To: design team. Kick-off: six-axis arc welding robot arm

Builders of welding cells want an arm that arrives with wire feeder and MIG torch fitted, so that they only bolt it down, hang the cables and teach it. We plan 1,000 a year.

**It must**
- carry 6 kg at the tool flange, torch and holder included, with load moments of 15, 10 and 6 N m about the three wrist axes, counted outwards
- reach 1,373 mm from the base axis to the wrist centre
- turn at 150, 160, 170, 400, 400 and 500°/s, counted from the floor up
- return to a point within ±0.1 mm
- swing at least 300° about its base, to serve two tables
- weigh at most 180 kg with feeder and torch, for the cell builders' hoists.

**It fits**
- a floor plate with four M16 anchors on a 280 mm square and two 8 mm locating pins, 308 mm apart, on a line 70 mm in front of the rear anchors
- tools to ISO 9409-1-40-4-M6
- the customer's cabinet: 200 V three-phase, 2.5 kVA.

**In service**
- It works in spatter, smoke and dust, at 0 to 40 °C. Welding current, up to 350 A, must not pass through the arm.
- If control fails at full speed, the three large axes must be stopped mechanically (ISO 10218-1).
- It keeps its position for a year without power.
- A torch is changed without teaching the programs again.
- Every axis can be regreased in the cell.

**Money and means**
Works cost: at most 11,000 euro complete. Tooling: at most 150,000 euro in all. We are a machine shop with fitters and no assembly line, and our fine-boring heads end at 100 mm diameter.

## Design

**What the arm has to hold**

My mass budget, all estimates, is 21 kg for the upper arm, 28 for the elbow with feeder, 13 for the forearm, 3 for the wrist and 6 for the tool, centred 10 / (6×9.81) = 0.17 m beyond the wrist centre. Stretched out level, this gives:
- shoulder: (21×0.3 + 28×0.6 + 13×0.95 + 3×1.22 + 6×1.39) × 9.81 ≈ 465 N m
- elbow: (13×0.35 + 3×0.62 + 6×0.79) × 9.81 ≈ 109 N m
- waist bearing: 465 + 71×0.15×9.81 ≈ 570 N m of tilt; inertia about 55 kg m².

**Decisions**

1. **Link lengths.** The shoulder lies 150 mm out and the upper arm is 600 long. The forearm is 615 long and lies 100 above the elbow axis. 150 + 600 + √(100² + 615²) = 1,373 mm.

2. **The elbow drive sits on the elbow.** A parallelogram could keep it on the turret. Motor and reducer weigh 7.9 kg and load the shoulder with only 7.9×0.6×9.81 = 46 N m. That costs less than an extra link with its bearings, which would also limit the elbow's swing.

3. **A hollow waist.** A motor on the waist axis would be simplest, but the cables would then wrap round the 280 mm column: π×280×340/360 = 830 mm of loop sliding in spatter. I use a hollow cycloidal reducer with a 34 mm bore tube for the cables. The motor stands beside it and drives through 22 and 108 teeth.

4. **Shoulder and elbow.** Each motor drives a solid cycloidal reducer directly on its axis. The nine M10 screws of the shoulder output hold 9 × 38 kN × 0.15 × 0.05 m = 2,565 N m by friction, against a peak of 1,500. Bare heads would press 38,000/106 = 358 MPa into the aluminium, so hardened 22 mm washers bring that down to about 135 MPa.

5. **Forearm roll.** The forearm's cables need a hollow shaft, here of 26 mm bore. A hollow strain-wave reducer would have almost no play, but it is a dear bought part. The cost aim decides for two spur stages, 60 to 1 in all, hobbed from 16MnCr5. Play of 0.1 mm at 64 mm radius would move a wire 525 mm off the axis by 0.8 mm. The last gear is therefore a scissor gear: eight springs of 42 N at 50 mm radius give 17 N m, more than the 15 N m load.

6. **Wrist bend.** A motor on this axis would stand 117 mm out beside the fork, among the fixtures. It lies lengthwise in the forearm instead. A bevel gearbox and four spur gears lead to a 50 to 1 strain-wave set on the axis. Coming last, that set divides the gears' play: (3×0.1/18 + 0.0024)/50 × 540 ≈ 0.2 mm at the wire.

7. **Last axis.** A 100 W motor drives a 50 to 1 strain-wave set directly inside the wrist.

| Axis | Needs, N m | Motor, ratio | Rated / peak, N m | Motor speed, rpm |
|---|---|---|---|---|
| J1 | 480 to reach full speed in 0.3 s | 1.0 kW, 160 | 360 / 900 | 3,990 |
| J2 | 465 to hold | 1.4 kW, 145.6 | 580 / 1,500, limited to 1,000 | 3,880 |
| J3 | 109 to hold | 600 W, 141 | 167 / 412 | 3,995 |
| J4 | 15 | 400 W, 60 | 40 / 80 | 4,000 |
| J5 | 10 | 200 W, 60 | 22 / 30 | 4,000 |
| J6 | 6 | 100 W, 50 | 11 / 33 | 4,170 |

8. **Castings.** Thirteen hollow shapes are sand cast. Dies would suit the volume, but thirteen of them would break the tooling budget; wooden patterns cost far less. The base is grey iron and the turret ductile iron, as both stand near the floor and the turret holds stop pins. The turret's hood and all castings from the upper arm outwards are A356, because iron weighs 2.6 times as much at equal walls. The usual draft is 1.2°, and the usual machining stock 3 mm.

9. **Stops that bend.** Soft S355 pins in urethane sleeves stop the three large axes. A Ø20 pin takes 20³/6 × 355 MPa × 0.52 rad ≈ 250 J over 30° of bend. The waist brings about 55 × 2.62²/2 ≈ 190 J, and its rotor, about 1.5 kg and 60 mm across, counts as 17 kg m² through the gears: 250 J in all. The shoulder, with as much from its rotor and the arm falling, brings (40 + 17) × 2.79²/2 + 465 × 0.125 ≈ 280 J. The Ø20 pins must therefore become thicker, with their sockets. A Ø14 pin at the elbow takes 85 J, against about 11 × 2.97²/2 + 109 × 0.16 ≈ 66 J. A bent pin is renewed; a cast lug could not be. An ear on the upper arm meets the shoulder's front pin at 114°; the arm's bare side would reach it only at 164°, after striking the floor. Sleeve and bend take another (3 + 40×0.5)/184 rad ≈ 7°. Given a pin that takes the blow, the arm stops by 121°, with the elbow axis 450 - 600×0.515 = 141 mm up, and with the forearm level the elbow reaches 121 mm below that axis. As the forearm folds down, a second lug on the elbow meets its pin at -62°. Sleeve and bend take (3 + 26×0.5)/101 rad ≈ 9°, to -71°, while the turret is met from about -78°; the first lug alone would reach that pin only at -178°.

10. **Cables.** The harness rises through the waist and swings across the shoulder behind a cover, on an aluminium liner. It climbs the arm, enters the elbow in a sleeve, and a second harness runs on through the roll shaft. At the wrist bend, the last motor's leads lie coiled round a spool and wind from 1.1 to 1.9 turns, so they bend and hardly twist. Four C cells feed the encoders: 0.4 mA × 8,760 h = 3.5 Ah a year, from about 7 Ah.

11. **Welding current and tool point.** A phenolic disc 18 mm thick insulates the torch holder, and four 40 mm plastic posts insulate the feeder. The feeder rides above the elbow, which adds 6×0.6×9.81 = 35 N m at the shoulder. On the turret it would save that, but the wire would have to be pushed much further. Dowels locate disc, collision sensor, bracket and torch, so that a new torch points where the old one did.

**Making**
- Large castings: milled and bored. The reducer seats, 105 to 182 mm across, are jig-ground, as our boring heads end at 100.
- Gears: turned, hobbed, carburised; flanks ground or lapped, bores and journals ground.
- Shafts, hubs and cable tube: turned steel; the seal tracks of cable tube, roll shaft and wrist hub are induction-hardened and ground.
- Flat covers and panels: laser-cut sheet, which needs no tooling.
- Gaskets: cut on steel-rule dies.
- Torch bracket: milled aluminium. Insulating disc: turned laminate.
- Bought: motors with brakes and encoders, reducers, bevel gearbox, bearings, seals, connectors, feeder, sensor, torch.

**Assembly and service**
1. Build seal, centre gear and waist reducer into the turret. Lower it over the cable tube and screw it from below.
2. Add the waist motor, the shoulder drive with its stops, and the upper arm.
3. Build the elbow with its two drives and hang it on the arm.
4. Build the wrist on the bench, hang it in the forearm, and close the gear cover. Add roll shaft, nose and scissor gear, and screw the nose to the elbow.
5. Lay and plug the harnesses, then close panel, lids and covers.
6. Grease, fit feeder and torch, and master the axes with a gauge pin.

Both harnesses unplug from their motors and count as wear parts. Loops behind the elbow lid let it be held 120 mm off.

**Check against the brief**
- Reach: met, 1,373 mm.
- 6 kg and wrist moments: met for holding, on running ratings (580, 167, 40, 22 and 11 N m from the shoulder outwards); fast moves to be tested.
- Speeds: geared for them at up to 4,170 rpm; to be tested.
- ±0.1 mm: missed by the sums if the load reverses. The 0.2 mm of play at the wrist bend uses all of it, and the roll axis's first gears add 0.08/48/8 × 525 ≈ 0.1 mm. The waist reducer weighs more: one arcminute of play, usual for its kind, moves the wire by 0.00029 × (1,373 + 525) ≈ 0.55 mm, which scissor gears at the wrist would not cure. The manual has each taught point approached from the same side, as ISO 9283 measures repeatability, so that the same flanks bear at every return; the result has to be tested. For returns from either side, waist and wrist need drives with less play; whether the buyer wants that is still to be asked.
- Base swing: met, 340°.
- Mass: not shown. It is 147 kg by estimate, but heavier castings may bring it to about 167, too near 180 for a guess; their weight has to be worked out from the model.
- Floor plate and tool flange: met, with 18 mm holes on a 280 mm square and 8 mm pin holes 308 apart, 70 in front of the rear anchors; four M6 on a 40 mm circle, a 25 mm recess and a 6 mm dowel hole.
- 200 V: met, as all six motors are rated for it. 2.5 kVA: to be tested; the motors add up to 3.7 kW, so they cannot all run at full rating together, and the controller has to cap their joint power.
- Spatter, smoke, dust, 0 to 40 °C: to be tested. The wrist gears have backlash for a start 20 K colder.
- Current kept out of the arm: insulated at both ends; to be tested.
- Mechanical stops: missed at the shoulder, and without margin at the waist, until thicker pins are drawn; then to be tested on all three axes. By the sums under 9, sleeve and bend are used up short of floor and turret. That costs swing: the shoulder leans forward to 111° and the elbow folds down to -59°. A lowered forearm, a bent wrist or the torch can still strike floor or turret sooner, and only the controller guards against that.
- Position for a year: met on the cells' nominal capacity.
- Torch change: to be tested.
- Regreasing: met on J1 to J4, though the outlets of J2 and J3 lie under the arm's covers. Missed in part on J5, where only the gears can be regreased, and missed on J6: both strain-wave sets are packed when built. Each needs a nipple and an outlet of its own; the grease's way to the teeth, clear of the motor, has to be worked out. The model below lacks them, and can't go to the shop until they are settled.
- 1,000 a year: patterns, fixtures and bench sub-assemblies suit it; assembly time to be tested.
- Works cost and tooling: not costed; quotes and shop hours have to be added up against 11,000 and 150,000 euro before release. Sand patterns, spur gears at the roll axis and flat sheet covers serve them.

Other trade-offs: at the shoulder's peak torque the waist bearing sees about 1,810 N m with the arm level. With the arm upright its thrust acts 0.22 m above the bearing, which then sees 1,500 × (1 + 47×0.22/40) + 71×0.15×9.81 ≈ 1,990 N m for a moment, well over its 1,764 N m rating (47 kg m is the arm's mass times its distance from the shoulder, 40 kg m² its inertia there). The manual therefore sets a current limit for the shoulder motor that gives 1,000 N m, driving or braking; that brings the bearing to about 1,360 N m, with room for a folded arm and heavier castings, and costs half the acceleration when a level arm is lifted. The torch cable hangs outside, so the installer must narrow the wrist's travel to suit it.

design.py (build123d, millimetres) builds the pieces and their assembly, and ends with product, the parts list, where each made piece names the folder of its shop programs. Part 1 of 6:

FILE: design.py
"""Six-axis arc welding robot, 6 kg payload, 1373 mm reach, with wire feeder and MIG torch.

Each link has its own frame: X forward, Y to the robot's left, Z up.
Outlines are corners (u, v, radius); lofts are rows (level, u from, u to, v from, v to, corner radius).
"""

import functools
import math
from collections import namedtuple

from build123d import *


X, Y, Z = Vector(1, 0, 0), Vector(0, 1, 0), Vector(0, 0, 1)
ORIGIN = Vector(0, 0, 0)

# ---------------------------------------------------------------- axes
J2_OUT, J2_UP = 150, 450
ARM_LENGTH = 600
J4_UP = 100
FOREARM_LENGTH = 615
FLANGE_OUT = 100
BASE_HEADING = -90
POSE = {"J1": -97, "J2": -17, "J3": -12, "J4": -12, "J5": -57, "J6": 0}
TRAVEL = {"J1": (-170, 170), "J2": (-90, 111), "J3": (-59, 140), "J4": (-190, 190), "J5": (-140, 140), "J6": (-360, 360)}

# ---------------------------------------------------------------- shop standards
DRAFT = 1.2
STOCK = 3  # on cast faces that are machined
COVER_WALL = 4
SHEET, TAPPED_SHEET = 3, 5
LEAD_IN = 0.5
EDGE_BREAK, CAST_EDGE = 0.4, 1.5  # the open rims of machined faces are broken, and are drawn sharp
DOWEL_FLOAT = 1  # a dowel that clocks a piece lies in a slot, with so much room each way along it
SEAL_RAMP = (3, 3.5)  # the cone that leads a lip seal onto its track: so much smaller, over this length
SLIP = 0.03  # a spigot under its H7 bore; seats over 100 across are jig-ground in place of fine boring
TIGHT = 0.02  # a journal over its bearing's bore, an N7 seat under its outer ring
BACKLASH = 0.03  # off each gear's teeth
WRIST_PLAY = 0.1  # backlash of each J4 and J5 mesh, in modules: it takes 0.1 of run-out on both gears and a start 20 K colder
SHIM = 0.5  # chosen in steps of 0.02 to preload a pair of bearings
GASKET, SQUEEZED = 2, 1.7  # rubber sheet, free and fitted
FOAM_SQUEEZED = 1.4  # closed-cell foam of the same thickness, fitted
ZERO_D = 8  # a gauge pin enters a notch or hole on both sides of each joint at its mastering angle
Thread = namedtuple("Thread", "pitch drill clear head key counterbore")
METRIC = {3: Thread(0.5, 2.5, 3.4, 5.5, 2.5, 6), 4: Thread(0.7, 3.3, 4.5, 7, 3, 8), 5: Thread(0.8, 4.2, 5.5, 8.5, 4, 9.5), 6: Thread(1, 5, 6.6, 10, 5, 11),
          8: Thread(1.25, 6.8, 9, 13, 6, 14.5), 10: Thread(1.5, 8.5, 11, 16, 8, 17.5), 16: Thread(2, 14, 18, 24, 14, 34)}

# ---------------------------------------------------------------- bought drives
Motor = namedtuple("Motor", "square flange stator brake cap pilot circle screw shaft reach collar key end_screw")
J1_MOTOR = Motor(110, 14, 160, 50, 52, 95, 130, 8, 16, 64, 12, 5, 6)
J2_MOTOR = J1_MOTOR._replace(stator=205)
J3_MOTOR = Motor(80, 10, 105, 38, 32, 70, 90, 6, 14, 38, 6, 5, 6)
J4_MOTOR = Motor(60, 8, 88, 32, 25, 50, 70, 5, 14, 25, 5, 5, 3)
J5_MOTOR = Motor(60, 8, 60, 32, 25, 50, 70, 5, 9, 25, 5, 3, 0)
J6_MOTOR = Motor(40, 6, 68, 30, 22, 30, 46, 3, 8, 22, 11.4, 3, 3)
PILOT_HIGH, BRAKE_STEP = 3, 0.5
SOCKET_HIGH = 18
Reducer = namedtuple("Reducer", "flange_d body_d carrier_d length flange_from flange_to body_to circle count screw out_circle out_angles dowel_angle bore")
J1_REDUCER = Reducer(222, 182, 159, 68, 16, 42, 56, 204, 8, 10, 128, range(0, 360, 40), 20, 40.5)
J2_REDUCER = Reducer(183, 151, 135, 69.5, 21, 45, 61, 168, 16, 8, 100, [a + b for a in (0, 120, 240) for b in (-30, 0, 30)], 60, 32)
J3_REDUCER = Reducer(145, 124, 105, 65, 20, 40, 54, 135, 16, 6, 76, range(0, 360, 60), 30, 28)
CARRIER_SCREW, CARRIER_SEAT, CASE_BACK = 10, 3, 6
CARRIER_DOWEL, SMALL_DOWEL, SMALL_KEY, KEYSEAT_DEPTH = (8, 20), (4, 10), (3, 8), 1.8
INPUT_HEAD = 20  # an input gear's length beyond the motor shaft
O_RING, FACE_RING, RING_RECESS, HUB_RING = 2, 1.5, (4, 1.2), 56  # all cords are squeezed by a fifth
Ring = namedtuple("Ring", "bore outer width")
J1_BEARING, J1_SEAL = Ring(50, 65, 7), Ring(40, 52, 7)
J4_BEARING, J4_FRONT_SEAL, J4_REAR_SEAL, COUNTER_BEARING = Ring(60, 78, 10), Ring(70, 80, 5), Ring(35, 47, 7), Ring(10, 22, 6)
J5_BEARING, J5_SEAL, IDLER_BEARING, INPUT_BEARING = Ring(40, 52, 7), Ring(40, 47, 4), Ring(15, 28, 7), Ring(6, 13, 5)
J6_BEARING, J6_SEAL = Ring(30, 55, 10), Ring(50, 58, 4)
CupSet = namedtuple("CupSet", "spline circle length boss cup_circle cup_count cup_screw hub")  # strain wave sets; the hub's width is how far it stands out
J5_SET = CupSet(Ring(50.8, 70, 7.5), 62, 28.8, Ring(16, 32, 4), 24, 8, 4, Ring(9, 21, 3))  # size 20; eight screws at 5.6 kN hold 64 N m in grease
J6_SET = CupSet(Ring(43.2, 60, 6.5), 54, 28, Ring(10, 28, 3.5), 19, 6, 5, Ring(J6_MOTOR.shaft, 19, 4.6))  # size 17; six screws at 9 kN hold 60 N m in grease
SPLINE_SCREWS = 12
J1_WAVE, COUNTER_WAVE = (Ring(57, 64.6, 2), 0.5), (Ring(17.8, 21.6, 1.2), 0.3)  # wave washers at their working height, and their sheet
Circlip = namedtuple("Circlip", "d thick groove slot edge back lug hole gap")  # edge: what stays beyond the groove; back: the band's width opposite the gap
J5_CIRCLIP, IDLER_CIRCLIP = Circlip(J5_SET.hub.bore, 1, 8.6, 1.1, 1.4, 1.7, 3.3, 1.2, 2), Circlip(IDLER_BEARING.outer, 1.2, 29.4, 1.3, 2.1, 2.9, 4.8, 2, 5.4)  # DIN 471 and DIN 472
CARRIER_WASHER = Ring(10.5, 22, 3)  # 38 kN of preload bears on the aluminium with 135 MPa

# ---------------------------------------------------------------- hard stops
# A soft steel pin in a urethane sleeve takes an overrun at full speed by bending, and is then renewed: 30 degrees of bend take 250 J, or 85 J at the elbow.
Stop = namedtuple("Stop", "d held free sleeve_d sleeve_long")
MAIN_STOP, ELBOW_STOP = Stop(20, 30, 40, 26, 20), Stop(14, 26, 26, 20, 14)

# ---------------------------------------------------------------- gears
# Flanks are really ground or lapped after hardening, and are left as hobbed here
Gear = namedtuple("Gear", "module teeth width shift thinned", defaults=(BACKLASH,))
J1_PINION, J1_GEAR = Gear(1.5, 22, 18, 0), Gear(1.5, 108, 15, 0)
J4_PINION, J4_WHEEL = (Gear(0.8, *teeth, 0.8 * WRIST_PLAY / 2) for teeth in ((16, 10, 0.3), (120, 8, -0.3)))
J4_COUNTER, J4_GEAR, J4_LEAF = (Gear(1, *teeth, WRIST_PLAY / 2) for teeth in ((16, 13, 0.3), (128, 8, -0.3), (128, 3.9, -0.3)))
J5_PINION, J5_IDLER, J5_GEAR = (Gear(1, teeth, IDLER_BEARING.width, 0, WRIST_PLAY / 2) for teeth in (30, 64, 36))
KEYWAY_DEPTH = {3: 1.4, 4: 1.8, 5: 2.3}  # DIN 6885, in the hub


def centres(a, b):
    return a.module * (a.teeth + b.teeth) / 2


def tip_d(gear):
    return gear.module * (gear.teeth + 2 + 2 * gear.shift)


def spot(axis, level, u=0, v=0):
    """A point at that level of the axis; u and v are the other two coordinates, in order."""
    return Vector(level, u, v) if axis.X else Vector(u, level, v) if axis.Y else Vector(u, v, level)


def spots(axis, level, places):
    return [spot(axis, level, u, v) for u, v in places]


def seat(axis, place=ORIGIN, turn=0):
    """The frame at place whose Z is the axis."""
    return Plane(place, x_dir=Y if axis.X else X, z_dir=axis).location * Rot(0, 0, turn)


def around(axis, centre, circle, angles):
    return [(seat(axis, centre, angle) * Pos(circle / 2, 0, 0)).position for angle in angles]


def ring(axis, centre, circle, count, start=0):
    return around(axis, centre, circle, [start + 360 * k / count for k in range(count)])


def box(u0, u1, v0, v1, radius):
    return [(u0, v0, radius), (u1, v0, radius), (u1, v1, radius), (u0, v1, radius)]


def square(u, v, size, radius):
    return box(u - size / 2, u + size / 2, v - size / 2, v + size / 2, radius)


def grid(us, vs):
    return [(u, v) for u in us for v in vs]


# ---------------------------------------------------------------- base
FOOT, FOOT_HIGH, FOOT_SEAT = box(-150, 190, -165, 165, 28), 20, 18
FOOT_HOLES = grid((-120, 160), (-140, 140))
FOOT_PINS = grid((-50,), (-154, 154))  # holes for the floor plate's two locating pins
GROUND_BOSS = Vector(-10, -154, 26)
BASE_TOP, BASE_WALL = 225, 6
COLUMN = [(12, -144, 166, -144, 144, 62), (40, -143.4, 156, -143.4, 143.4, 84), (80, -142.4, 149, -142.4, 142.4, 104), (130, -141.3, 144, -141.3, 141.3, 121),
          (180, -140.1, 141, -140.1, 140.1, 133), (228, -139, 139, -139, 139, 138)]
DECK_UNDER, DECK_TOP, DECK_WALL, DECK_WELL = 179, 197, 14, 262
DECK_RIB, DECK_RIBS, RIB = [(76, 190, 1), (76, 176, 2), (150, 120, 2), (150, 190, 1)], range(-135, 180, 45), 8
J1_FACE = DECK_TOP - CARRIER_SEAT
PANEL_FACE, PANEL_BOX_TOP = -170, 204
PANEL_BOX, PANEL_WINDOW = box(PANEL_FACE - 5.5, -60, -100, 100, 9), box(-80, 80, 44, 182, 10)
PANEL, PANEL_SCREWS = box(-94, 94, 28, 197, 6), grid((-60, 60), (36, 190))
PANEL_SOCKETS = {"power": (-62, 136), "signal": (62, 136)}  # the cell box between them leaves room for levers, hoods and fingers
PANEL_UNIONS, PANEL_FEEDER, PANEL_EARTH, PANEL_CELLS = {"gas": (-66, 64), "air": (-42, 64)}, (-14, 64), (10, 64), (0, 136)
PANEL_SCREENS = (10, 88)  # the cable screens' own earth screw
SOCKET_CUTOUT, SOCKET_SCREWS, SOCKET_LEVERS = (35, 65), grid((-16, 16), (-41.5, 41.5)), 57  # size 10 B bulkhead housing
CELL, CELL_AT, CELL_PLACES = (26, 50), -43, grid((-14, 14), (-14, 14))  # IEC R14
SOCKET_BACK, BULKHEAD_BACK, BULKHEAD_FRONT = 8, 14, 16
CELL_BOX, CELL_BOX_DEEP, CELL_BOX_SCREWS = 60, 48, grid((0,), (-36, 36))
CELL_LID_TOP, CELL_LID_SCREWS = 12, grid((0,), (-25, 25))
UNION_HOLE, ROUND_SOCKET_HOLE = 14, 20
SLOT, SLOT_DEEP = box(-146, 215, -95, 95, 12), 9
FLOOR_OPENING = box(-112, 130, -80, 80, 40)
BOTTOM_PLATE, BOTTOM_SCREWS = box(-144, 176, -93, 93, 12), grid((-130, 152), (-78, 78))
BOARD, BOARD_THICK, BOARD_AT, BOARD_HOLES, SPACER_HIGH = (56, 36), 1.6, (48, 68), grid((-24, 24), (-14, 14)), 8
TUBE, TUBE_COLLAR = Ring(34, 40, 122), Ring(34, 46, 4)
DECK_MOUTH = 58  # the cable way flares under the deck
J1_LUG, J1_LUG_FOOT = box(PANEL_FACE + 1, -132, -12, 12, 3), box(PANEL_FACE + 4, -133, -24, 24, 7)
DRAIN_D, WEEP_HOLES = 7, [(-30, 20), (100, 0)]
# J1's grease goes in on the turret, down through the reducer and its carrier, and out through the deck to a plug in the column's side.
J1_OUTLET, OUTLET_D, OUTLET_RING = Vector(-10, 55), 8, 10
J1_DRAIN, DRAIN_BAR = Vector(J1_OUTLET.X, 140, 186), 20
J1_ZERO = around(Z, ORIGIN, 276, [225])[0]

# ---------------------------------------------------------------- turret
TURRET_D, TURRET_FOOT, TURRET_TOP, TURRET_WALL = 274, 227, 332, 6
J1_FLANGE = J1_FACE + J1_REDUCER.flange_to
J1_MOTOR_ANGLE = 235
J1_MOTOR_AT = around(Z, Z * TURRET_TOP, 2 * centres(J1_PINION, J1_GEAR), [J1_MOTOR_ANGLE])[0]
J1_CASE_TURN = J1_MOTOR_ANGLE + 22.5
J1_GEAR_AT, J1_ROOF, SUN_CIRCLE, SUN_SCREWS = 270, 290, 66, 6
J1_GEAR_HOLES = ring(Z, Z * J1_GEAR.width, 130, 6, 30)  # grease passes through them to the reducer
J1_WAVE_TOP = J1_ROOF + J1_BEARING.width + J1_WAVE[0].width
J1_SEAL_AT = J1_WAVE_TOP + 2
J1_PINION_LONG, J1_PINION_HUB = J1_MOTOR.reach - J1_MOTOR.collar, 28
FUNNEL, FUNNEL_FLOOR = box(-24, 26, -19.5, 44, 20), 311
J2_AT = Vector(J2_OUT, 0, J2_UP)
DRUM_AT, DRUM_D, DRUM_FACE, DRUM_PLATE_FROM = (180, 404), 252, 70, 126
DRUM_SCREWS = around(-Y, spot(Y, DRUM_FACE, *DRUM_AT), 230, (42, 10, -12, -38, -76, -106))
J2_BOSS_D, J2_MOTOR_FACE, J2_ROOM_FLOOR = 198, -10, 6
MOTOR_BOSS, MOTOR_THREAD = (22, 24), 14  # behind each screw of the J1 and J2 motors, so that its hole is blind
J2_GREASE = J2_AT + Vector(0, J2_MOTOR_FACE, -68)  # grease goes in behind each arm reducer and out at the arm's hub
UPRIGHT = [(40, 320, 8), (225, 320, 8), (240, 602, 10), (150, 596, 30), (52, 520, 60)]
LIFTING_EYE = (218, 580)
REAR_LUG = [(-110, 250, 8), (-110, 374, 12), (-192, 372, 16), (-192, 326, 16), (-150, 312, 20), (-130, 250, 8)]
SHELF = box(-62, 55, 320, 335, 4)
TURRET_RIBS = (0, 100, 170, 325)
TURRET_BAND, SIDE_RIB = (276, 268), [(-110, 272, 3), (-98, 272, 3), (-70, 322, 3), (-82, 322, 3)]
J1_STOP_AT, J1_STOP_BOSS = Vector(158, 0, 250), box(126, 180, 247, 300, 8)
J2_STOPS, J2_STOP_FACE = [(97, 272), (-172, 349)], 76
J2_STOP_LUG, J2_STOP_ROOM = box(60, 122, 249, 302, 8), box(67, 114, 256, 288, 13)
SLING_LUGS = [(box(120, 174, 256, 300, 10), 60, [(134, 274), (161, 268)]), (box(198, 236, 259, 304, 11), 20, [(212, 271)])]  # outline, face, holes for the transport brackets
HOOD = [(-78, 4, 14), (55, 4, 14), (55, 171, 14), (-38, 171, 45), (-78, 100, 60)]
HOOD_CROWN, HOOD_RIM, HOOD_TOP, HOOD_CROWN_TOP = box(-76, 46, 6, 86, 16), 337, 363, 394
HOOD_SCREWS, HOOD_GRIP = [(-65, 26), (-62, 100), (43, 108)], 23
HOOD_PEAK, HOOD_PEAK_TOP, HOOD_MOUTH = box(-32, 37, -23.5, 30, 12), 376, Vector(20, -21.5, 348)  # roofs the funnel
TURRET_GREASE, TURRET_DRAINS = [(22, -56), (-62, -6)], [(-32, 108), (14, 112), (70, -88)]

# ---------------------------------------------------------------- upper arm
ARM_INNER, ARM_PARTING, ARM_OUTER, ARM_WALL = 92, 126, 136, 8
OUTPUT_FACE, HUB_GRIP, COVER_RIM = ARM_INNER + CARRIER_SEAT, 29, ARM_OUTER - 2
J2_FLANGE, J3_FLANGE = OUTPUT_FACE - J2_REDUCER.flange_to, OUTPUT_FACE - J3_REDUCER.flange_to
ARM = [(-80, -80, 78), (80, -80, 78), (82, 110, 200), (93, 195, 200), (68, 470, 500), (88, 676, 76), (-60, 676, 80), (-114, 560, 60), (-92, 480, 120), (-92, 335, 20), (-68, 315, 20)]
ARM_ROOM = [(-66, 85, 25), (73, 85, 25), (83, 195, 190), (60, 470, 200), (61, 510, 20), (-82, 510, 20), (-82, 345, 15), (-60, 325, 25)]
ARM_CORE_HOLES, ARM_CORE_HOLE = [(20, 135), (22, 290), (20, 385)], 44
ARM_STOPS, ARM_STOP_ROOM = around(-Y, Vector(0, ARM_INNER + 12, ARM_LENGTH), 202, (-127, -111.5)), 28
ARM_VENTS, ARM_EARTH = spots(Y, ARM_OUTER - 7, grid((0,), (0, ARM_LENGTH))), Vector(70, ARM_OUTER, 112)
ARM_CLAMP_HOLE, ARM_CLAMP_SEAT = (-81, 511), (-92, 556)  # for the installer's cable clamps
J2_ZERO, J3_ZERO = (66, 110), (52, -72)  # from each axis
J2_EAR = [(60, 0, 6), (100, 37, 30), (196, 37, 5), (190, 62, 10), (60, 124, 6)]  # meets the front J2 stop at 114 degrees, short of the floor
LOOP_COVER = [(92, 188, 16), (128, 112, 120), (148, -20, 150), (132, -112, 80), (20, -162, 90), (-82, -86, 90), (-80, 50, 200), (-58, 188, 16)]
LOOP_COVER_TOP, LOOP_COVER_RIM, LOOP_COVER_SEAT = 200, 174, 104
LOOP_COVER_SCREWS, LOOP_COVER_GRIP, LINER_GRIP = [(74, 158), (-37, 151)], 55, 14
LOOP_COVER_DIMPLE = (-58, -22)
LINER_SCREWS, LINER_FACE, LINER_THICK = [(92, 37), (-27, 32), (107, -40), (97, -95), (-14, -103), (-38, -98)], 180, 6
ARM_COVER = [(186, -58, 91, 80, 198, 16), (278, -43, 84, 80, 194, 18), (370, -30, 76, 80, 190, 20), (462, -24, 70, 80, 186, 22), (552, -28, 73, 80, 184, 24)]
ARM_COVER_ENDS, ARM_COVER_TAPER = box(-100, 120, 188.5, 549.5, 5), 3.5
ARM_COVER_SCREWS, COVER_SCREW_SEAT = [(36, 514), (40, 440), (-22, 250)], 176
ARM_CAP, ARM_CAP_TOP = [(-27, 500, 36), (66, 500, 36), (90, 670, 50), (-27, 670, 54)], 190
ARM_CAP_FROM, ARM_CAP_SCREWS = 550, [(44, 574), (44, 626)]
ARM_CAP_HOLE, SLEEVE_HOLE, ARM_CAP_NOTCH = (3, 592), 44, box(-40, 3, 580, 604, 5)

# ---------------------------------------------------------------- elbow
ELBOW_FRONT, ELBOW_REAR, ELBOW_TOP, ELBOW_WALL = 78, -180, 176, 7
ELBOW_NEAR, ELBOW_CHEEK, ELBOW_FAR, TAIL_FACE = 45, 75, -96, 65
ELBOW = [(130, 179, 20), (-50, 179, 60), (-95, 164, 60), (-230, 164, 20), (-230, -4, 20), (-104, -4, 25), (-66, -116, 80), (130, -116, 60)]
ELBOW_ROOM = [(62, 167, 15), (-52, 167, 50), (-95, 155, 60), (-168, 155, 15), (-168, 5, 15), (-97, 5, 30), (-60, -107, 72), (62, -107, 25)]
CHEEK = [(130, 176, 20), (56, 176, 20), (52, 72, 20), (-22, 96, 70), (-96, 34, 70), (-64, -112, 76), (130, -112, 58)]
TAIL_PAD = [(-230, 160, 18), (-230, 0, 18), (-112, 0, 18), (-92, 160, 18)]
FRONT_OPENING, REAR_OPENING = box(-88, 32, 42, 152, 8), box(-76, 36, 22, 142, 12)
J3_MOTOR_FACE, J3_ROOM_FLOOR = 10, 27
SLEEVE_AT, GROMMET_LIP = (-20, 136), 2.5
GROMMETS = {"Sleeve": Ring(17, 34, ELBOW_WALL), "Lead": Ring(10, 30, ELBOW_WALL)}
BROW, J3_LUG = box(-62, 70, 158, 172, 6), box(8, 32, 72, SLEEVE_AT[1], 4)
J3_LOW_LUG = [(54.5, -54.5, 5), (94, -94, 5), (94, -38, 5), (68, -38, 5)]  # meets its stop at -62 degrees, before the forearm meets the turret
TAIL_PLUGS, TAIL_HOLES = [(-126, 104), (-153, 102)], [(-122, 32), (-130, 19), (-142, 25), (-160, 29)]
TIE_BRIDGE, TIE_WINDOW, TIE_AT = box(-128, -98, 95, 164, 4), box(-120, -106, 105, 119, 4), Vector(-113, 0, J4_UP)
J3_GREASE = Vector(10, 32, -110)
COLLAR, COLLAR_FACE, COLLAR_SCREWS = 112, ELBOW_FAR + 1, [(-50, 22), (0, 50), (50, 22)]
FEEDER_PAD_SCREWS = grid((10, 50), (-60, 15))
FEEDER_PAD_THREAD = 17.5  # blind
ELBOW_LID, ELBOW_LID_SCREWS = box(-92, 62, 2, 158, 16), grid((-78, 46), (14, 147))
LID_INNER = ELBOW_REAR - SQUEEZED
LID_OUTER = LID_INNER - SHEET
LID_UNIONS, LID_FEEDER = {"gas": (-58, 122), "air": (-58, 96)}, (-30, 50)
PLATE_FRONT, GEAR_ROOM_END, NOSE_END = 90, 116, 147
NOSE_TOP, NOSE_FLAT = ELBOW_TOP - 1, 20  # gear plate and nose are cut back, so that the feeder plate bears on its pad alone
GEAR_PLATE = box(-95, 75, -98, NOSE_TOP, 26)
NOSE = [(87, -95, 75, -98, 176, 26), (109, -91, 73.5, -64, 174, 38), (131, -76, 66, 4, 166, 58)]
NOSE_D, NOSE_CORE = 140, 69
NOSE_SCREWS, NOSE_SCREW_SEAT = [(54, 157), (-74, 160), (62, 52), (-80, -6), (50, -56), (-68, -56)], 100
NOSE_DOWELS = [(-82, 20), (50, -20)]
NOSE_VENT, NOSE_HOLES, NOSE_SCOOP = Vector(108, 72, 78), grid((122,), (62, 74, 116, 133)), (77, -14, 24)
J4_GREASE = Vector(102, -90, 32)  # at the first stage, across the room from the vent
J4_AT = Z * J4_UP
COUNTER_ANGLE, J4_MOTOR_ANGLE = 252, 125
COUNTER_AT = around(X, J4_AT, 2 * centres(J4_COUNTER, J4_GEAR), [COUNTER_ANGLE])[0]
J4_MOTOR_AT = around(X, COUNTER_AT, 2 * centres(J4_PINION, J4_WHEEL), [J4_MOTOR_ANGLE])[0]
J4_MOTOR_FACE, J4_PINION_AT, J4_WHEEL_AT, J4_COUNTER_AT, J4_GEAR_AT = 48, 91, 92, 102, 102.5
ADAPTER_D, ADAPTER_SPIGOT, ADAPTER_CIRCLE = 82, 30, 44
J4_WHEEL_BORE = 12
J4_KEY_AT = Vector(J4_WHEEL_BORE / 2 - KEYSEAT_DEPTH, 0, J4_WHEEL_AT + 4.5)
J4_SLEEVE, J4_KEYWAY_END, J4_PINION_NECK, J4_SCREW_SEAT = Ring(J4_MOTOR.shaft - TIGHT, 24, 23.5), 17.2, 11, 44
J4_FRONT_BEARING_AT, J4_GEAR_BORE, J4_GEAR_CIRCLE, J4_SHAFT_BORE = 129, 36, 49, 26
J4_FLANGE, J4_FLANGE_AT, J4_FLANGE_CIRCLE, J4_FLANGE_SCREWS = Ring(J4_SHAFT_BORE, 100, 12), 149, 84, 8
J4_DOWEL_ANGLE = 180 / J4_FLANGE_SCREWS
# J4's last gear is a scissor gear: eight springs of 42 N turn its leaf against it with 17 N m, more than the wrist's load moment, so both flanks bear and neither can wedge.
Spring = namedtuple("Spring", "wire d turns free fitted")
LEAF_SPRING, LEAF_SPRINGS, LEAF_CIRCLE = Spring(0.8, 5, 10, 18, 12), range(0, 360, 45), 100
LEAF_HUB, LEAF_WASHER, LEAF_TRAVEL, WINDOW_DEEP, WINDOW_CORNER = 65, Ring(J4_BEARING.bore, 70, 1), 0.2, 2.6, 2
J4_GEAR_SEAT = GEAR_ROOM_END - SHIM - LEAF_WASHER.width

# ---------------------------------------------------------------- forearm, about the wrist centre
ROOT, ROOT_D = J4_FLANGE_AT - FOREARM_LENGTH, 132
FOREARM = [(-455, -59, 59, -59, 59, 54), (-400, -59, 59, -57, 56, 44), (-345, -62, 62, -57, 56, 30), (-290, -63, 63, -57, 56, 24), (-235, -62, 62, -57, 58, 26),
           (-180, -61, 61, -57, 64, 30), (-125, -59, 59, -52, 58, 26), (-70, -54, 54, -38, 38, 20)]
FOREARM_WALL = 7
FOREARM_DOME, DOME_TOP = box(-189, -123, 29, 66, 18), 66
FOREARM_SIDE = [(43, -43, 42), (43, 43, 42), (-138, 44, 40), (-166, 51, 30), (-362, 51, 22), (-364, 0, 60), (-362, -51, 22), (-166, -51, 30), (-138, -44, 40)]
FORK_HALF, FORK_THROAT, POCKET_FLOOR, SIDE_FACE = 41, -122, 54, 67
SIDE_SCREWS, SIDE_COVER_HIGH, SIDE_SCREW_SEAT = grid((-172, -256, -340), (-42, 42)), 10, 4
SIDE_POCKET = [(37, -37, 35.5), (37, 37, 35.5), (-192, 33, 14), (-192, -33, 14)]  # the leads lie on the left side and the gears on the right
SIDE_COVER_ROOM, SIDE_GASKET = [(36, -36, 35), (36, 36, 35), (-350, 31, 14), (-350, -31, 14)], (1.2, 4.7)  # the gasket's edges lie so far outside the room
COVER_LUG, LUG_FRONT, LUG_HALF, LUG_LONG = [(32, -7, 4), (39, -7, 1), (39, 7, 1), (32, 7, 4)], 36, 5, 10  # it hooks the cover's nose on a pin in the forearm
COVER_PIN, COVER_PIN_AT = (4, 12), Vector(FOREARM_SIDE[0][0] + 1, 61.5, 0)
GEAR_FACE, GEAR_ROOM_REAR, GEAR_ROOM_HALF, GEAR_ROOM_D, CUP_ROOM_D = 80, -183, 35, 73, 54
GEAR_POCKET, GEAR_POCKET_FLOOR = box(GEAR_ROOM_REAR, -39, -GEAR_ROOM_HALF, GEAR_ROOM_HALF, 11), POCKET_FLOOR + 2
GEAR_COVER, GEAR_COVER_HIGH, GEAR_COVER_ROOM, GEAR_COVER_GRIP = [(44, -44, 43), (44, 44, 43), (-197, 44, 14), (-197, -44, 14)], 24, 20, 22
GEAR_COVER_SCREWS = spots(Z, 0, grid((-165, -120, -75, -30), (-40, 40)) + [(-190, 0)]) + around(Z, ORIGIN, 81, (-65, 0, 65))
GEAR_COVER_DOWELS, INPUT_BOSS_D = [(-52, 40), (-142, -40)], 22
J5_GREASE = spots(Z, GEAR_COVER_HIGH + 1, [(-160, -22), (0, 24)])
J4_ZERO, J5_ZERO = -Y * (ROOT_D + NOSE_D) / 4, 45  # J5 is mastered at -90 degrees, the others at 0
SIDE_WINDOW = box(-350, -129, -32, 32, 14)
# J5's spur gears run ahead of its strain wave set, which divides their play by 50: 0.2 mm at the wire.
J5_BEARING_AT, J5_CUP_AT, J5_GEAR_AT = 47, 55.2, 88
J5_SET_AT, J5_GEAR_TOP = J5_CUP_AT + J5_SET.length, J5_GEAR_AT + J5_GEAR.width
J5_SPLINE_SEAT, J5_HUB_TOP = J5_SET_AT - J5_SET.spline.width, J5_CUP_AT + J5_SET.boss.width
INPUT_BEARINGS_AT = (J5_HUB_TOP - INPUT_BEARING.width, J5_GEAR_TOP + 1)
J5_KEY_AT = Vector(J5_SET.hub.bore / 2 - KEYSEAT_DEPTH, 0, J5_SPLINE_SEAT + 4.5)
J5_GROOVE_AT = J5_SPLINE_SEAT - J5_CIRCLIP.slot
IDLERS_AT = [-centres(J5_GEAR, J5_IDLER) - k * centres(J5_IDLER, J5_IDLER) for k in range(2)]
BEVEL_AT = IDLERS_AT[1] - centres(J5_IDLER, J5_PINION)
BEVEL, BEVEL_AXIS, BEVEL_BACK, BEVEL_PILOT, BEVEL_SHAFT, BEVEL_SCREWS = 54, 7, 36, 30, 10, grid((-12, 12), (-21, 21))
BEVEL_MOTOR_AT = Vector(-BEVEL_BACK, 0, BEVEL_AXIS - FORK_HALF)
IDLER_PIN_D, IDLER_COLLAR, IDLER_LIP = 10, 18, Ring(25, 33, 1.5)
FOREARM_EARTHS = spots(Y, POCKET_FLOOR, grid((-100, -116), (18,)))

# ---------------------------------------------------------------- wrist
WRIST_HALF, WRIST_FACE, WRIST_D, WRIST_HUB_D, TAIL_HALF = 39.5, 36, 78, 70, 31
WRIST_TAIL = [(-113, -30, 14), (-30, -38, 60), (24, -38, 14), (24, 38, 14), (-30, 38, 60), (-113, 30, 14)]
WRIST_ROOM, WRIST_ROOM_END = box(-24, 24, -23, 23, 10), -105
PIVOT_SEAT, PIVOT_BORE, PIVOT_CIRCLE, J5_DOWEL_OUT = 37, 24, 31, 5.5
PIVOT_PILOT, PIVOT_TOP = J5_SEAL.bore - SEAL_RAMP[0], POCKET_FLOOR + 2
# The J6 leads lie round the pivot's spool like a clock spring, and wind from 1.1 to 1.9 turns over J5's travel.
SPOOL, SPOOL_NOTCH, NOTCH_DEEP = Ring(39, 43, 13.5), box(-34, -6, -34, 8, 4.5), 9
SPOOL_TOP = PIVOT_TOP + SPOOL.width
SPOOL_TIE, TIE_HOLE, WRIST_EARTH_ANGLE = Vector(0, -SPOOL.outer / 2, SPOOL_TOP - NOTCH_DEEP), 4, 330
J6_MOTOR_FACE, SPLINE_AT, J6_BEARING_AT, FLANGE_RIM_AT = 28, 44, 74, 86
J6_HOUSING_AT, RETAINER_AT, RETAINER_THICK, J6_CIRCLE = 48, 88, 6, 69
CUP_END, J6_BEARING_END = SPLINE_AT + J6_SET.length, J6_BEARING_AT + J6_BEARING.width
# Both rings of the J6 bearing are clamped: the housing ends short of the retainer, whose spigot presses the outer ring, and a shim sets the inner ring proud of its journal.
J6_SHOULDERS, OUTER_NIP, INNER_NIP = (37, 47), 0.15, 0.02
FLANGE_D, FLANGE_CIRCLE, FLANGE_RECESS, DOWEL_D = 50, 40, 25, 6  # ISO 9409-1-40-4-M6
FLANGE_THREAD = 9  # blind
FLANGE_DOWEL = (DOWEL_D, 12)

# ---------------------------------------------------------------- torch holder, from the flange
DISC_D, DISC_THICK, DISC_SCREW_SEAT, DISC_WASHER = 76, 18, 7, Ring(6.4, 12, 1.6)
SENSOR_D, SENSOR_BODY, SENSOR_LONG, SENSOR_CIRCLE, SENSOR_SCREW_SEAT = 68, 58, 85, 57, 48
DISC_INSERT, SENSOR_PILOT, SENSOR_DOWEL = Ring(5, 10, 10), (20, 4), around(Z, ORIGIN, SENSOR_CIRCLE, [67.5])[0]  # the sensor's screws take 4 N m in steel inserts
SENSOR_TURN = 15  # the inserts stand clear of the earthed flange dowel and screws
TORCH_NECK_AT = 180
BRACKET_AT = DISC_THICK + SENSOR_LONG
TORCH_UP, TORCH_SEAT_D, TORCH_REAR, TORCH_BEND_AT, TORCH_BEND, TORCH_BEND_R, TORCH_NOSE = 122, 24, 10, 315, 25, 80, 85
CLAMP_FROM, CLAMP_TO, CLAMP_GAP, CAP_HIGH = 132, 162, 0.5, 20
BRACKET_WIDE = 45
BRACKET = [(BRACKET_AT, -22, 3), (128, -22, 3), (128, 26, 12), (CLAMP_TO, 68, 12), (CLAMP_TO, TORCH_UP - CLAMP_GAP, 1), (CLAMP_FROM, TORCH_UP - CLAMP_GAP, 1), (CLAMP_FROM, 92, 12), (BRACKET_AT, 56, 12)]
BRACKET_SCREWS, BRACKET_SCREW_SEAT = grid((-11, 11), (-11, 11)), 121
CLAMP_SCREWS = grid(((CLAMP_FROM + CLAMP_TO) / 2,), (-17, 17))
BRACKET_DOWELS, TORCH_KEY = grid((-16, 16), (0,)), Vector((CLAMP_FROM + CLAMP_TO) / 2, 0, TORCH_UP - TORCH_SEAT_D / 2)  # dowels keep the tool point through a refit

# ---------------------------------------------------------------- wire feeder, on the elbow
FEEDER_PLATE, FEEDER_PLATE_THICK = box(-28, 128, -88, 76, 10), 10
FEEDER_POSTS, POST_D, POST_HIGH = grid((-8, 82), (-72, 60)), 22, 40
POST_AT = ELBOW_TOP + FEEDER_PLATE_THICK
FEEDER_FOOT, FEEDER_FOOT_THICK = POST_AT + POST_HIGH, 12
FEEDER_CASE = [(112, 268, 12), (88, 236, 14), (-40, 228, 20), (-140, 240, 20), (-150, 330, 14), (-86, 348, 20), (66, 368, 12)]
FEEDER_SIDES = (-58, 46)
FEEDER_MOTOR_AT, FEEDER_MOTOR_D, FEEDER_MOTOR_END = (-124, 288), 84, 86
FEEDER_MOTOR_FACE, FEEDER_BAR_AT, FEEDER_BAR_THICK, FEEDER_BAR_SCREWS = 26, 38, 12, [(95, 286), (72, 342)]
FEEDER_INLET, FEEDER_OUTLET, FEEDER_LEAD = Vector(-185, -15, 280), Vector(146, -15, 300), Vector(-112, 16, 237)
FEEDER_BAR, FEEDER_STUD = [(112, 264, 4), (97, 258, 4), (52, 376, 6), (68, 384, 6)], Vector(14, 64, 292)
FEEDER_PORTS = {"gas": Vector(-160, -42, 264), "air": Vector(-160, -42, 284)}

# ---------------------------------------------------------------- harness clips (face normal, foot, turn, bundle)
Clip = namedtuple("Clip", "axis foot turn d")
CLIP_BAND, CLIP_WIDE, CLIP_LEG = 2.5, 15, 2.4
CLIPS = {"base": Clip(Z, Vector(5, -10, SLOT_DEEP), -90, 20),
         "turret": Clip(Z, Vector(-14, 66, TURRET_TOP), 10, 20),
         "shoulder": Clip(Z, Vector(36, 149, TURRET_TOP), -82, 18),
         "arm low": Clip(Y, Vector(-12, ARM_OUTER, 120), 230, 18),
         "arm high": Clip(Y, Vector(6, ARM_OUTER, 474), 0, 18),
         "elbow": Clip(-X, Vector(SLEEVE_AT[0] + 11, 0, SLEEVE_AT[1]), 90, 18),
         "motors": Clip(-Y, Vector(72, J2_MOTOR_FACE, 404), 180, 14),
         "forearm": Clip(Y, Vector(-334, 22, 0), -90, 8),
         "pocket": Clip(Y, Vector(-108, POCKET_FLOOR, -24), -90, 5),
         "feeder": Clip(Z, Vector(-16, 30, POST_AT), 35, 7)}


# ================================================================ features
DOWN, UP = (Align.CENTER, Align.CENTER, Align.MAX), (Align.CENTER, Align.CENTER, Align.MIN)
Cut = namedtuple("Cut", "kind axis where size depth core", defaults=(0, 0, 0))
CUTS = []  # the machined features, in the order in which they are cut


def corners(points):
    """Start, middle and end of the arc at each corner of an outline."""
    flat, arcs = [Vector(u, v) for u, v, _ in points], []
    for k, (_, _, radius) in enumerate(points):
        back, on = (flat[k - 1] - flat[k]).normalized(), (flat[(k + 1) % len(flat)] - flat[k]).normalized()
        half = math.acos(back.dot(on)) / 2
        leg = radius / math.tan(half)
        arcs.append((flat[k] + back * leg, flat[k] + (back + on).normalized() * (radius / math.sin(half) - radius), flat[k] + on * leg))
    return arcs


def inset(points, by):
    """The outline that lies so far inside another."""
    flat, out = [Vector(u, v) for u, v, _ in points], []
    hand = math.copysign(1, sum(flat[k - 1].cross(p).Z for k, p in enumerate(flat)))
    for k, (_, _, radius) in enumerate(points):
        a, b = (Z.cross(step).normalized() * hand for step in (flat[k] - flat[k - 1], flat[(k + 1) % len(flat)] - flat[k]))
        p = flat[k] + (a + b) * (by / (1 + a.dot(b)))
        out.append((p.X, p.Y, max(radius - math.copysign(1, a.cross(b).Z * hand) * by, 0.5)))
    return out


def outline(axis, level, points):
    arcs = [[spot(axis, level, p.X, p.Y) for p in arc] for arc in corners(points)]
    with BuildLine() as rim:
        for before, arc in zip(arcs[-1:] + arcs, arcs):
            Line(before[2], arc[0])
            ThreePointArc(*arc)
    return Face(rim.wire())


def slab(axis, points, start, end, edge=0, lean=DRAFT):
    """An outline, or a circle (u, v, diameter), drawn from start to end with draft; its far edge is rounded."""
    way = spot(axis, end - start).normalized()
    face = outline(axis, start, points) if isinstance(points, list) else Face(Wire.make_circle(points[2] / 2, Plane(spot(axis, start, *points[:2]), z_dir=way)))
    with BuildPart() as body:
        extrude(face, amount=abs(end - start), dir=way)
        if lean:
            draft(body.faces().filter_by(lambda f: abs(f.normal_at().dot(way)) < 0.5), Plane(spot(axis, start), z_dir=way), lean)
        if edge:
            fillet(body.faces().sort_by(Axis(ORIGIN, way))[-1].edges(), edge)
    return body.part


def prism(axis, points, start, end, edge=0):
    return slab(axis, points, start, end, edge, 0)


def parted(points, low, high, edge=0, parting=0, pull=Y, lean=DRAFT):
    """A body with draft both ways from a parting."""
    return slab(pull, points, parting, low, edge, lean) + slab(pull, points, parting, high, edge, lean)


def flow(axis, rows, wall=0, taper=0, belly=0):
    """A smooth body through rounded sections, whose sides lean in by taper or swell by belly; with a wall, the room inside it."""
    def section(u0, u1, v0, v1, radius):
        points = [(u0, v0, radius), (u1, v0, radius), (u1 + belly, 0, 60), (u1 - taper, v1, radius), (u0 + taper, v1, radius), (u0 - belly, 0, 60)]
        return points if belly else points[:2] + points[3:5]

    with BuildPart() as body:
        loft([outline(axis, level, inset(section(*sizes), wall)) for level, *sizes in rows])
    return body.part


def blended(body, other, radius):
    """Two bodies, with a fillet where they meet."""
    both = (body + other).solid()
    return both.fillet(radius, new_edges(body, other, combined=both))


def eased(body, other, rest):
    """What is left of a body that another has cut, with the new edges rounded."""
    return rest.solid().fillet(CAST_EDGE, new_edges(body, other, combined=rest))


def turned(profile, mode=Mode.ADD):
    """Revolves (diameter, z) corners about Z."""
    with BuildSketch(Plane.XZ) as half:
        Polygon(*[(d / 2, z) for d, z in profile], align=None)
    revolve(half.sketch, Axis.Z, mode=mode)


def steps(outside, inside=(), start=0, ramps=()):
    """The profile of a turned piece from (diameter, up to z) steps, with a lead-in on every outer corner; those at the levels of ramps take a lip seal."""
    def side(rows, out):
        points, z0 = [], start
        for k, (d, z1) in enumerate(rows):
            for z, other, way in ((z0, k - 1, 1), (z1, k + 1, -1)):
                proud = not 0 <= other < len(rows) or (d - rows[other][0]) * out > 3 * LEAD_IN
                broken = d and proud and z1 - z0 > 2 * LEAD_IN
                drop, long = SEAL_RAMP if out > 0 and z in ramps else (2 * LEAD_IN, LEAD_IN)
                points += [(d - drop * out, z), (d, z + way * long)][::way] if broken else [(d, z)]
            z0 = z1
        return list(dict.fromkeys(points))
    return side(outside, 1), side(inside or [(0, outside[-1][1])], -1)


def stepped(outside, inside=(), start=0, ramps=()):
    outer, inner = steps(outside, inside, start, ramps)
    CUTS.append(Cut("turn", Z, (outer, inner)))
    turned(outer + inner[::-1])


def grooved(circlip, start):
    """The groove for a circlip, from that level up."""
    end, clear = start + circlip.slot, 2 * circlip.d - circlip.groove
    CUTS.append(Cut("groove", Z, (start, end), circlip))
    turned([(circlip.groove, start), (clear, start), (clear, end), (circlip.groove, end)], Mode.SUBTRACT)


def pegs(axis, places, d, length, mode=Mode.ADD):
    """Cylinders that stand on the places; a negative length goes into the face."""
    with Locations(*[seat(axis, place) for place in places]):
        Cylinder(d / 2, abs(length), align=UP if length > 0 else DOWN, mode=mode)


def faced(axis, level):
    CUTS.append(Cut("face", axis, [spot(axis, level)]))
    pegs(axis, [spot(axis, level)], 2000, 30, Mode.SUBTRACT)


def pocketed(axis, floor, points, height):
    """Mills an outline down to its floor."""
    CUTS.append(Cut("pocket", axis, [spot(axis, floor)], points, height))
    extrude(outline(axis, floor, points), amount=height, dir=axis, mode=Mode.SUBTRACT)


def profiled(axis, top, points, depth):
    """Mills away all that lies outside an outline."""
    CUTS.append(Cut("profile", axis, [spot(axis, top)], points, depth))
    waste = Face(outline(axis, top, box(-500, 500, -500, 500, 1)).outer_wire(), [outline(axis, top, points).outer_wire()])
    extrude(waste, amount=depth, dir=-axis, mode=Mode.SUBTRACT)


def slotted(axis, floor, width, length):
    """A keyseat along Z."""
    CUTS.append(Cut("slot", axis, [floor + Z * way * (length - width) / 2 for way in (-1, 1)], width, width))
    with BuildSketch(Plane(floor, x_dir=Z, z_dir=axis)) as slot:
        SlotOverall(length, width)
    extrude(slot.sketch, amount=width, dir=axis, mode=Mode.SUBTRACT)


def bored(axis, mouth, d, depth, core=0):
    CUTS.append(Cut("bore", axis, [mouth], d, depth, core))
    pegs(axis, [mouth], d, -depth, Mode.SUBTRACT)


def seated(axis, mouth, d, depth, core=0):
    """A finely bored seat with its lead-in."""
    CUTS.append(Cut("seat", axis, [mouth], d, depth, core))
    pegs(axis, [mouth], d, -depth, Mode.SUBTRACT)
    with Locations(seat(axis, mouth)):
        Cone(d / 2 - LEAD_IN, d / 2 + LEAD_IN, 2 * LEAD_IN, align=DOWN, mode=Mode.SUBTRACT)


def recessed(axis, mouth, d, core=0):
    """The recess for an O-ring of that bore."""
    bored(axis, mouth, d + RING_RECESS[0], RING_RECESS[1], core)


def spotfaced(axis, floors, d, height):
    CUTS.append(Cut("spotface", axis, [p + axis * height for p in floors], d, height))
    pegs(axis, floors, d, height, Mode.SUBTRACT)


def drilled(axis, places, d, depth, kind="drill"):
    CUTS.append(Cut(kind, axis, places, d, depth))
    pegs(axis, places, d, -depth, Mode.SUBTRACT)


def reamed(axis, places, d, depth):
    drilled(axis, places, d - 0.2, depth + 1.5)
    drilled(axis, places, d, depth, "ream")


def tapped(axis, places, size, depth, drill_depth=0):
    drilled(axis, places, METRIC[size].drill, drill_depth or depth + 2.5 * METRIC[size].pitch)
    drilled(axis, places, size, depth, "tap")


def counterbored(axis, floors, size, height, depth):
    spotfaced(axis, floors, METRIC[size].counterbore, height)
    drilled(axis, floors, METRIC[size].clear, depth + 0.5)


def keyway(bore, key, start, end):
    CUTS.append(Cut("keyway", Z, (start, end), key, bore / 2 + KEYWAY_DEPTH[key]))
    with Locations((0, 0, start)):
        Box(bore / 2 + KEYWAY_DEPTH[key], key, end - start, align=(Align.MIN, Align.CENTER, Align.MIN), mode=Mode.SUBTRACT)


def hobbed(gear, start):
    """Cuts 20 degree involute teeth into the blank, one of them on +X."""
    CUTS.append(Cut("hob", Z, (start, start + gear.width), gear))
    pitch, pressure = gear.module * gear.teeth / 2, math.radians(20)
    base, root, over = pitch * math.cos(pressure), pitch + gear.module * (gear.shift - 1.25), tip_d(gear) / 2 + 0.05
    thick = gear.module * (math.pi / 2 + 2 * gear.shift * math.tan(pressure)) - gear.thinned

    def flank(radius, side):
        roll = math.acos(min(base / radius, 1))
        angle = math.pi / gear.teeth - thick / (2 * pitch) - math.tan(pressure) + pressure + math.tan(roll) - roll
        return radius * math.cos(angle), side * radius * math.sin(angle)

    low = max(base, root)
    with BuildSketch() as gap:
        with BuildLine():
            for side in (1, -1):
                ThreePointArc(*[flank(radius, side) for radius in (low, (low + over) / 2, over)])
                if root < low:
                    Line(flank(root, side), flank(low, side))
            Line(flank(root, 1), flank(root, -1))
            Polyline(flank(over, 1), (over + 1, 0), flank(over, -1))
        make_face()
    gaps = [Pos(0, 0, start) * Rot(0, 0, 360 * (k + 0.5) / gear.teeth) * gap.face() for k in range(gear.teeth)]
    extrude(Sketch(gaps), amount=gear.width, dir=Z, mode=Mode.SUBTRACT)


def motor_screws(motor, axis, centre):
    return ring(axis, centre, motor.circle, 4, 45)


def case_screws(reducer, axis, centre, turn=0):
    return ring(axis, centre, reducer.circle, reducer.count, turn)


def carrier_screws(reducer, axis, centre):
    return around(axis, centre, reducer.out_circle, reducer.out_angles)


def carrier_dowel(reducer, axis, centre):
    return around(axis, centre, reducer.out_circle, [reducer.dowel_angle])


def spline_screws(cup_set, axis, centre):
    return ring(axis, centre, cup_set.circle, SPLINE_SCREWS, 180 / SPLINE_SCREWS)


def cup_screws(cup_set, axis, centre):
    return ring(axis, centre, cup_set.cup_circle, cup_set.cup_count)

def half_in(dowel):
    """Diameter and depth of the seat for one end of a dowel."""
    return dowel[0], dowel[1] / 2 + 0.5


def dowel_hole(axis, places, dowel):
    reamed(axis, places, *half_in(dowel))


def dowel_slot(axis, locator, middle, d, depth):
    """It points at the spigot or dowel that locates the piece, so that their distance may scatter."""
    toward = (locator - middle).normalized()
    CUTS.append(Cut("dowel_slot", axis, [middle + toward * DOWEL_FLOAT * way for way in (-1, 1)], d, depth))
    with BuildSketch(Plane(middle, x_dir=toward, z_dir=axis)) as slot:
        SlotCenterToCenter(2 * DOWEL_FLOAT, d)
    extrude(slot.sketch, amount=depth, dir=-axis, mode=Mode.SUBTRACT)


def hole_and_slot(axis, places, d, depth):
    """The seats for a pair of dowels that stand in another piece."""
    reamed(axis, places[:1], d, depth)
    dowel_slot(axis, *places, d, depth)


def stop_socket(axis, mouth, stop):
    seated(axis, mouth, stop.d, stop.held)


def clip_seat(name):
    return seat(*CLIPS[name][:3])


def clip_reach(d):
    return d / 2 + CLIP_BAND + 6


def clip_hole(name):
    return (clip_seat(name) * Pos(clip_reach(CLIPS[name].d), 0, 0)).position


def clip_pad(name, d, height):
    """A spot face for a harness clip, and its tapped hole."""
    clip = CLIPS[name]
    spotfaced(clip.axis, [clip.foot * 0.6 + clip_hole(name) * 0.4], d, height)
    tapped(clip.axis, [clip_hole(name)], 5, 10)


# ================================================================ base
@functools.cache
def base_skin():
    with BuildPart() as skin:
        add(blended(slab(Z, FOOT, -STOCK, FOOT_HIGH, 5), flow(Z, COLUMN), 10))
        add(slab(Z, (GROUND_BOSS.X, GROUND_BOSS.Y, 19), 0, GROUND_BOSS.Z))
        add(slab(Z, PANEL_BOX, -STOCK, PANEL_BOX_TOP, 4))
        add(slab(Z, J1_LUG, PANEL_BOX_TOP - 6, BASE_TOP + STOCK))
        add(slab(Z, J1_LUG_FOOT, PANEL_BOX_TOP - 6, PANEL_BOX_TOP + 4, 3))
        add(slab(Z, (0, 0, DECK_WELL), BASE_TOP + STOCK, DECK_TOP, 4, 2), mode=Mode.SUBTRACT)
    return skin.part


@functools.cache
def base_room():
    under = DECK_TOP - DECK_WALL
    with BuildPart() as room:
        add(flow(Z, COLUMN, BASE_WALL))
        split(bisect_by=Plane.XY.offset(under), keep=Keep.BOTTOM)
        turned([(244, under), (256, under - 2), (264, under - 7), (290, under - 50), (290, under)], Mode.SUBTRACT)  # the deck thickens into the wall
        add(prism(X, box(-88, 88, COLUMN[0][0] + 4, under, 14), -96, PANEL_FACE + 14, 5))
        add(prism(X, PANEL_WINDOW, -96, PANEL_FACE - 10))
        add(prism(Z, FLOOR_OPENING, -STOCK, FOOT_HIGH))
        turned([(TUBE.bore, under), (184, under), (152, DECK_UNDER - STOCK), (DECK_MOUTH, DECK_UNDER - STOCK)], Mode.SUBTRACT)
        add([Rot(0, 0, angle) * prism(Y, DECK_RIB, -RIB / 2, RIB / 2) for angle in DECK_RIBS], mode=Mode.SUBTRACT)
        add(prism(Y, box(J1_DRAIN.X - DRAIN_BAR / 2, J1_DRAIN.X + DRAIN_BAR / 2, J1_DRAIN.Z - 9, DECK_TOP, 4), J1_OUTLET.Y, J1_DRAIN.Y), mode=Mode.SUBTRACT)
        add([slab(Z, (*place, 15), SLOT_DEEP, FOOT_HIGH + 2, 2, 3) for place in BOTTOM_SCREWS], mode=Mode.SUBTRACT)
        add([slab(Z, (*place, METRIC[16].counterbore + 2 * RIB + 2), 0, 70, 12) for place in FOOT_HOLES[:2]], mode=Mode.SUBTRACT)  # full wall behind the rear anchors' seats
    return room.part


def make_base():
    with BuildPart() as base:
        add(base_skin())
        add(base_room(), mode=Mode.SUBTRACT)
        drilled(Y, [Vector(0, DECK_WELL / 2 + 9, DECK_TOP + DRAIN_D / 2 + 0.2)], DRAIN_D, 16)  # the well drains outward
        faced(-Z, 0)
        pocketed(-Z, SLOT_DEEP, SLOT, SLOT_DEEP)
        tapped(-Z, spots(Z, SLOT_DEEP, BOTTOM_SCREWS), 5, 8.5)
        drilled(-Z, spots(Z, 0, FOOT_HOLES), METRIC[16].clear, FOOT_HIGH + 1)
        tapped(-Z, [Vector(GROUND_BOSS.X, GROUND_BOSS.Y)], 10, GROUND_BOSS.Z + 4)
        reamed(-Z, spots(Z, 0, FOOT_PINS), 8, FOOT_HIGH + 2)
        spotfaced(-Z, carrier_screws(J1_REDUCER, Z, Z * DECK_UNDER), 20, STOCK + 1)
        faced(Z, BASE_TOP)
        seated(Z, Z * DECK_TOP, J1_REDUCER.carrier_d, CARRIER_SEAT)
        bored(Z, Z * J1_FACE, TUBE.outer, J1_FACE - DECK_UNDER + STOCK + 1)
        seated(Z, Z * J1_FACE, TUBE_COLLAR.outer, TUBE_COLLAR.width, TUBE.outer)
        drilled(Z, carrier_screws(J1_REDUCER, Z, Z * J1_FACE), METRIC[CARRIER_SCREW].clear, DECK_TOP - DECK_UNDER)
        spotfaced(Z, spots(Z, FOOT_SEAT, FOOT_HOLES), METRIC[16].counterbore, 30)
        dowel_slot(Z, Z * J1_FACE, *carrier_dowel(J1_REDUCER, Z, Z * J1_FACE), *half_in(CARRIER_DOWEL))
        bored(Z, J1_ZERO + Z * BASE_TOP, ZERO_D, 8)
        recessed(Z, J1_OUTLET + Z * J1_FACE, OUTLET_RING)
        drilled(Z, [J1_OUTLET + Z * J1_FACE], OUTLET_D, J1_FACE - J1_DRAIN.Z)
        tapped(Y, [J1_DRAIN], 10, 12, J1_DRAIN.Y - J1_OUTLET.Y + 5)
        faced(-X, PANEL_FACE)
        tapped(-X, spots(X, PANEL_FACE, PANEL_SCREWS), 5, 9)
    return base.part


def make_bottom_plate():
    with BuildPart() as plate:
        add(prism(Z, BOTTOM_PLATE, SLOT_DEEP - TAPPED_SHEET, SLOT_DEEP))
        pegs(Z, spots(Z, SLOT_DEEP, BOTTOM_SCREWS), METRIC[5].clear, -TAPPED_SHEET, Mode.SUBTRACT)
        tapped(Z, [clip_hole("base")], 5, TAPPED_SHEET + 2)
        pegs(Z, spots(Z, SLOT_DEEP, WEEP_HOLES), DRAIN_D, -TAPPED_SHEET, Mode.SUBTRACT)
    return plate.part


def on_panel(place, holes=((0, 0),)):
    """Places on the outer face of the connector panel."""
    return [spot(X, PANEL_FACE - TAPPED_SHEET, place[0] + u, place[1] + v) for u, v in holes]


def board_holes(level):
    return [p + spot(X, 0, *BOARD_AT) for p in spots(X, level, BOARD_HOLES)]


def make_connector_panel():
    with BuildPart() as panel:
        add(prism(X, PANEL, PANEL_FACE, PANEL_FACE - TAPPED_SHEET))
        with BuildSketch(Plane.YZ.offset(PANEL_FACE)):
            with Locations(*PANEL_SOCKETS.values()):
                RectangleRounded(*SOCKET_CUTOUT, 2)
            with Locations(PANEL_CELLS):
                RectangleRounded(CELL_BOX + 1, CELL_BOX + 1, 4)
            with Locations(*PANEL_UNIONS.values()):
                Circle(UNION_HOLE / 2 + 0.2)
            with Locations(PANEL_FEEDER):
                Circle(ROUND_SOCKET_HOLE / 2 + 0.2)
            with Locations(*PANEL_SCREWS):
                Circle(METRIC[5].clear / 2)
        extrude(amount=-TAPPED_SHEET, mode=Mode.SUBTRACT)
        tapped(-X, [p for place in PANEL_SOCKETS.values() for p in on_panel(place, SOCKET_SCREWS)] + on_panel(PANEL_CELLS, CELL_BOX_SCREWS), 4, TAPPED_SHEET + 2)
        tapped(-X, on_panel(PANEL_EARTH) + on_panel(PANEL_SCREENS), 5, TAPPED_SHEET + 2)
        tapped(-X, on_panel(BOARD_AT, BOARD_HOLES), 3, TAPPED_SHEET + 2)
    return panel.part


def make_backup_board():
    with BuildPart() as board:
        Box(*BOARD, BOARD_THICK, align=UP)
        with Locations(*BOARD_HOLES):
            Hole(1.6)
    return board.part


def make_cable_tube():
    with BuildPart() as tube:
        stepped([(TUBE_COLLAR.outer + 4 * TIGHT, TUBE_COLLAR.width), (TUBE.outer, TUBE.width)], [(TUBE.bore, TUBE.width)], ramps=[TUBE.width])
    return tube.part


def stop_pin(stop):
    with BuildPart() as pin:
        stepped([(stop.d + 2 * TIGHT, stop.free)], start=-stop.held)
    return pin.part


def make_main_stop_pin():
    return stop_pin(MAIN_STOP)


def make_elbow_stop_pin():
    return stop_pin(ELBOW_STOP)


def make_j1_centre_gear():
    shoulder = J1_ROOF - J1_GEAR_AT
    top = shoulder + J1_BEARING.width
    with BuildPart() as gear:
        stepped([(tip_d(J1_GEAR), J1_GEAR.width), (J1_BEARING.bore + 4, shoulder), (J1_BEARING.bore + TIGHT, top)], [(J1_BEARING.bore, 4), (TUBE.outer + 3, top)])
        counterbored(Z, ring(Z, Z * 9, SUN_CIRCLE, SUN_SCREWS), 5, J1_GEAR.width - 9, 9)
        drilled(Z, J1_GEAR_HOLES, DRAIN_D, J1_GEAR.width + 0.5)
        hobbed(J1_GEAR, 0)
    return gear.part


def make_j1_pinion():
    with BuildPart() as pinion:
        stepped([(tip_d(J1_PINION), J1_PINION.width), (J1_PINION_HUB, J1_PINION_LONG)], [(J1_MOTOR.shaft, J1_PINION_LONG)])
        keyway(J1_MOTOR.shaft, J1_MOTOR.key, 0, J1_PINION_LONG)
        hobbed(J1_PINION, 0)
    return pinion.part
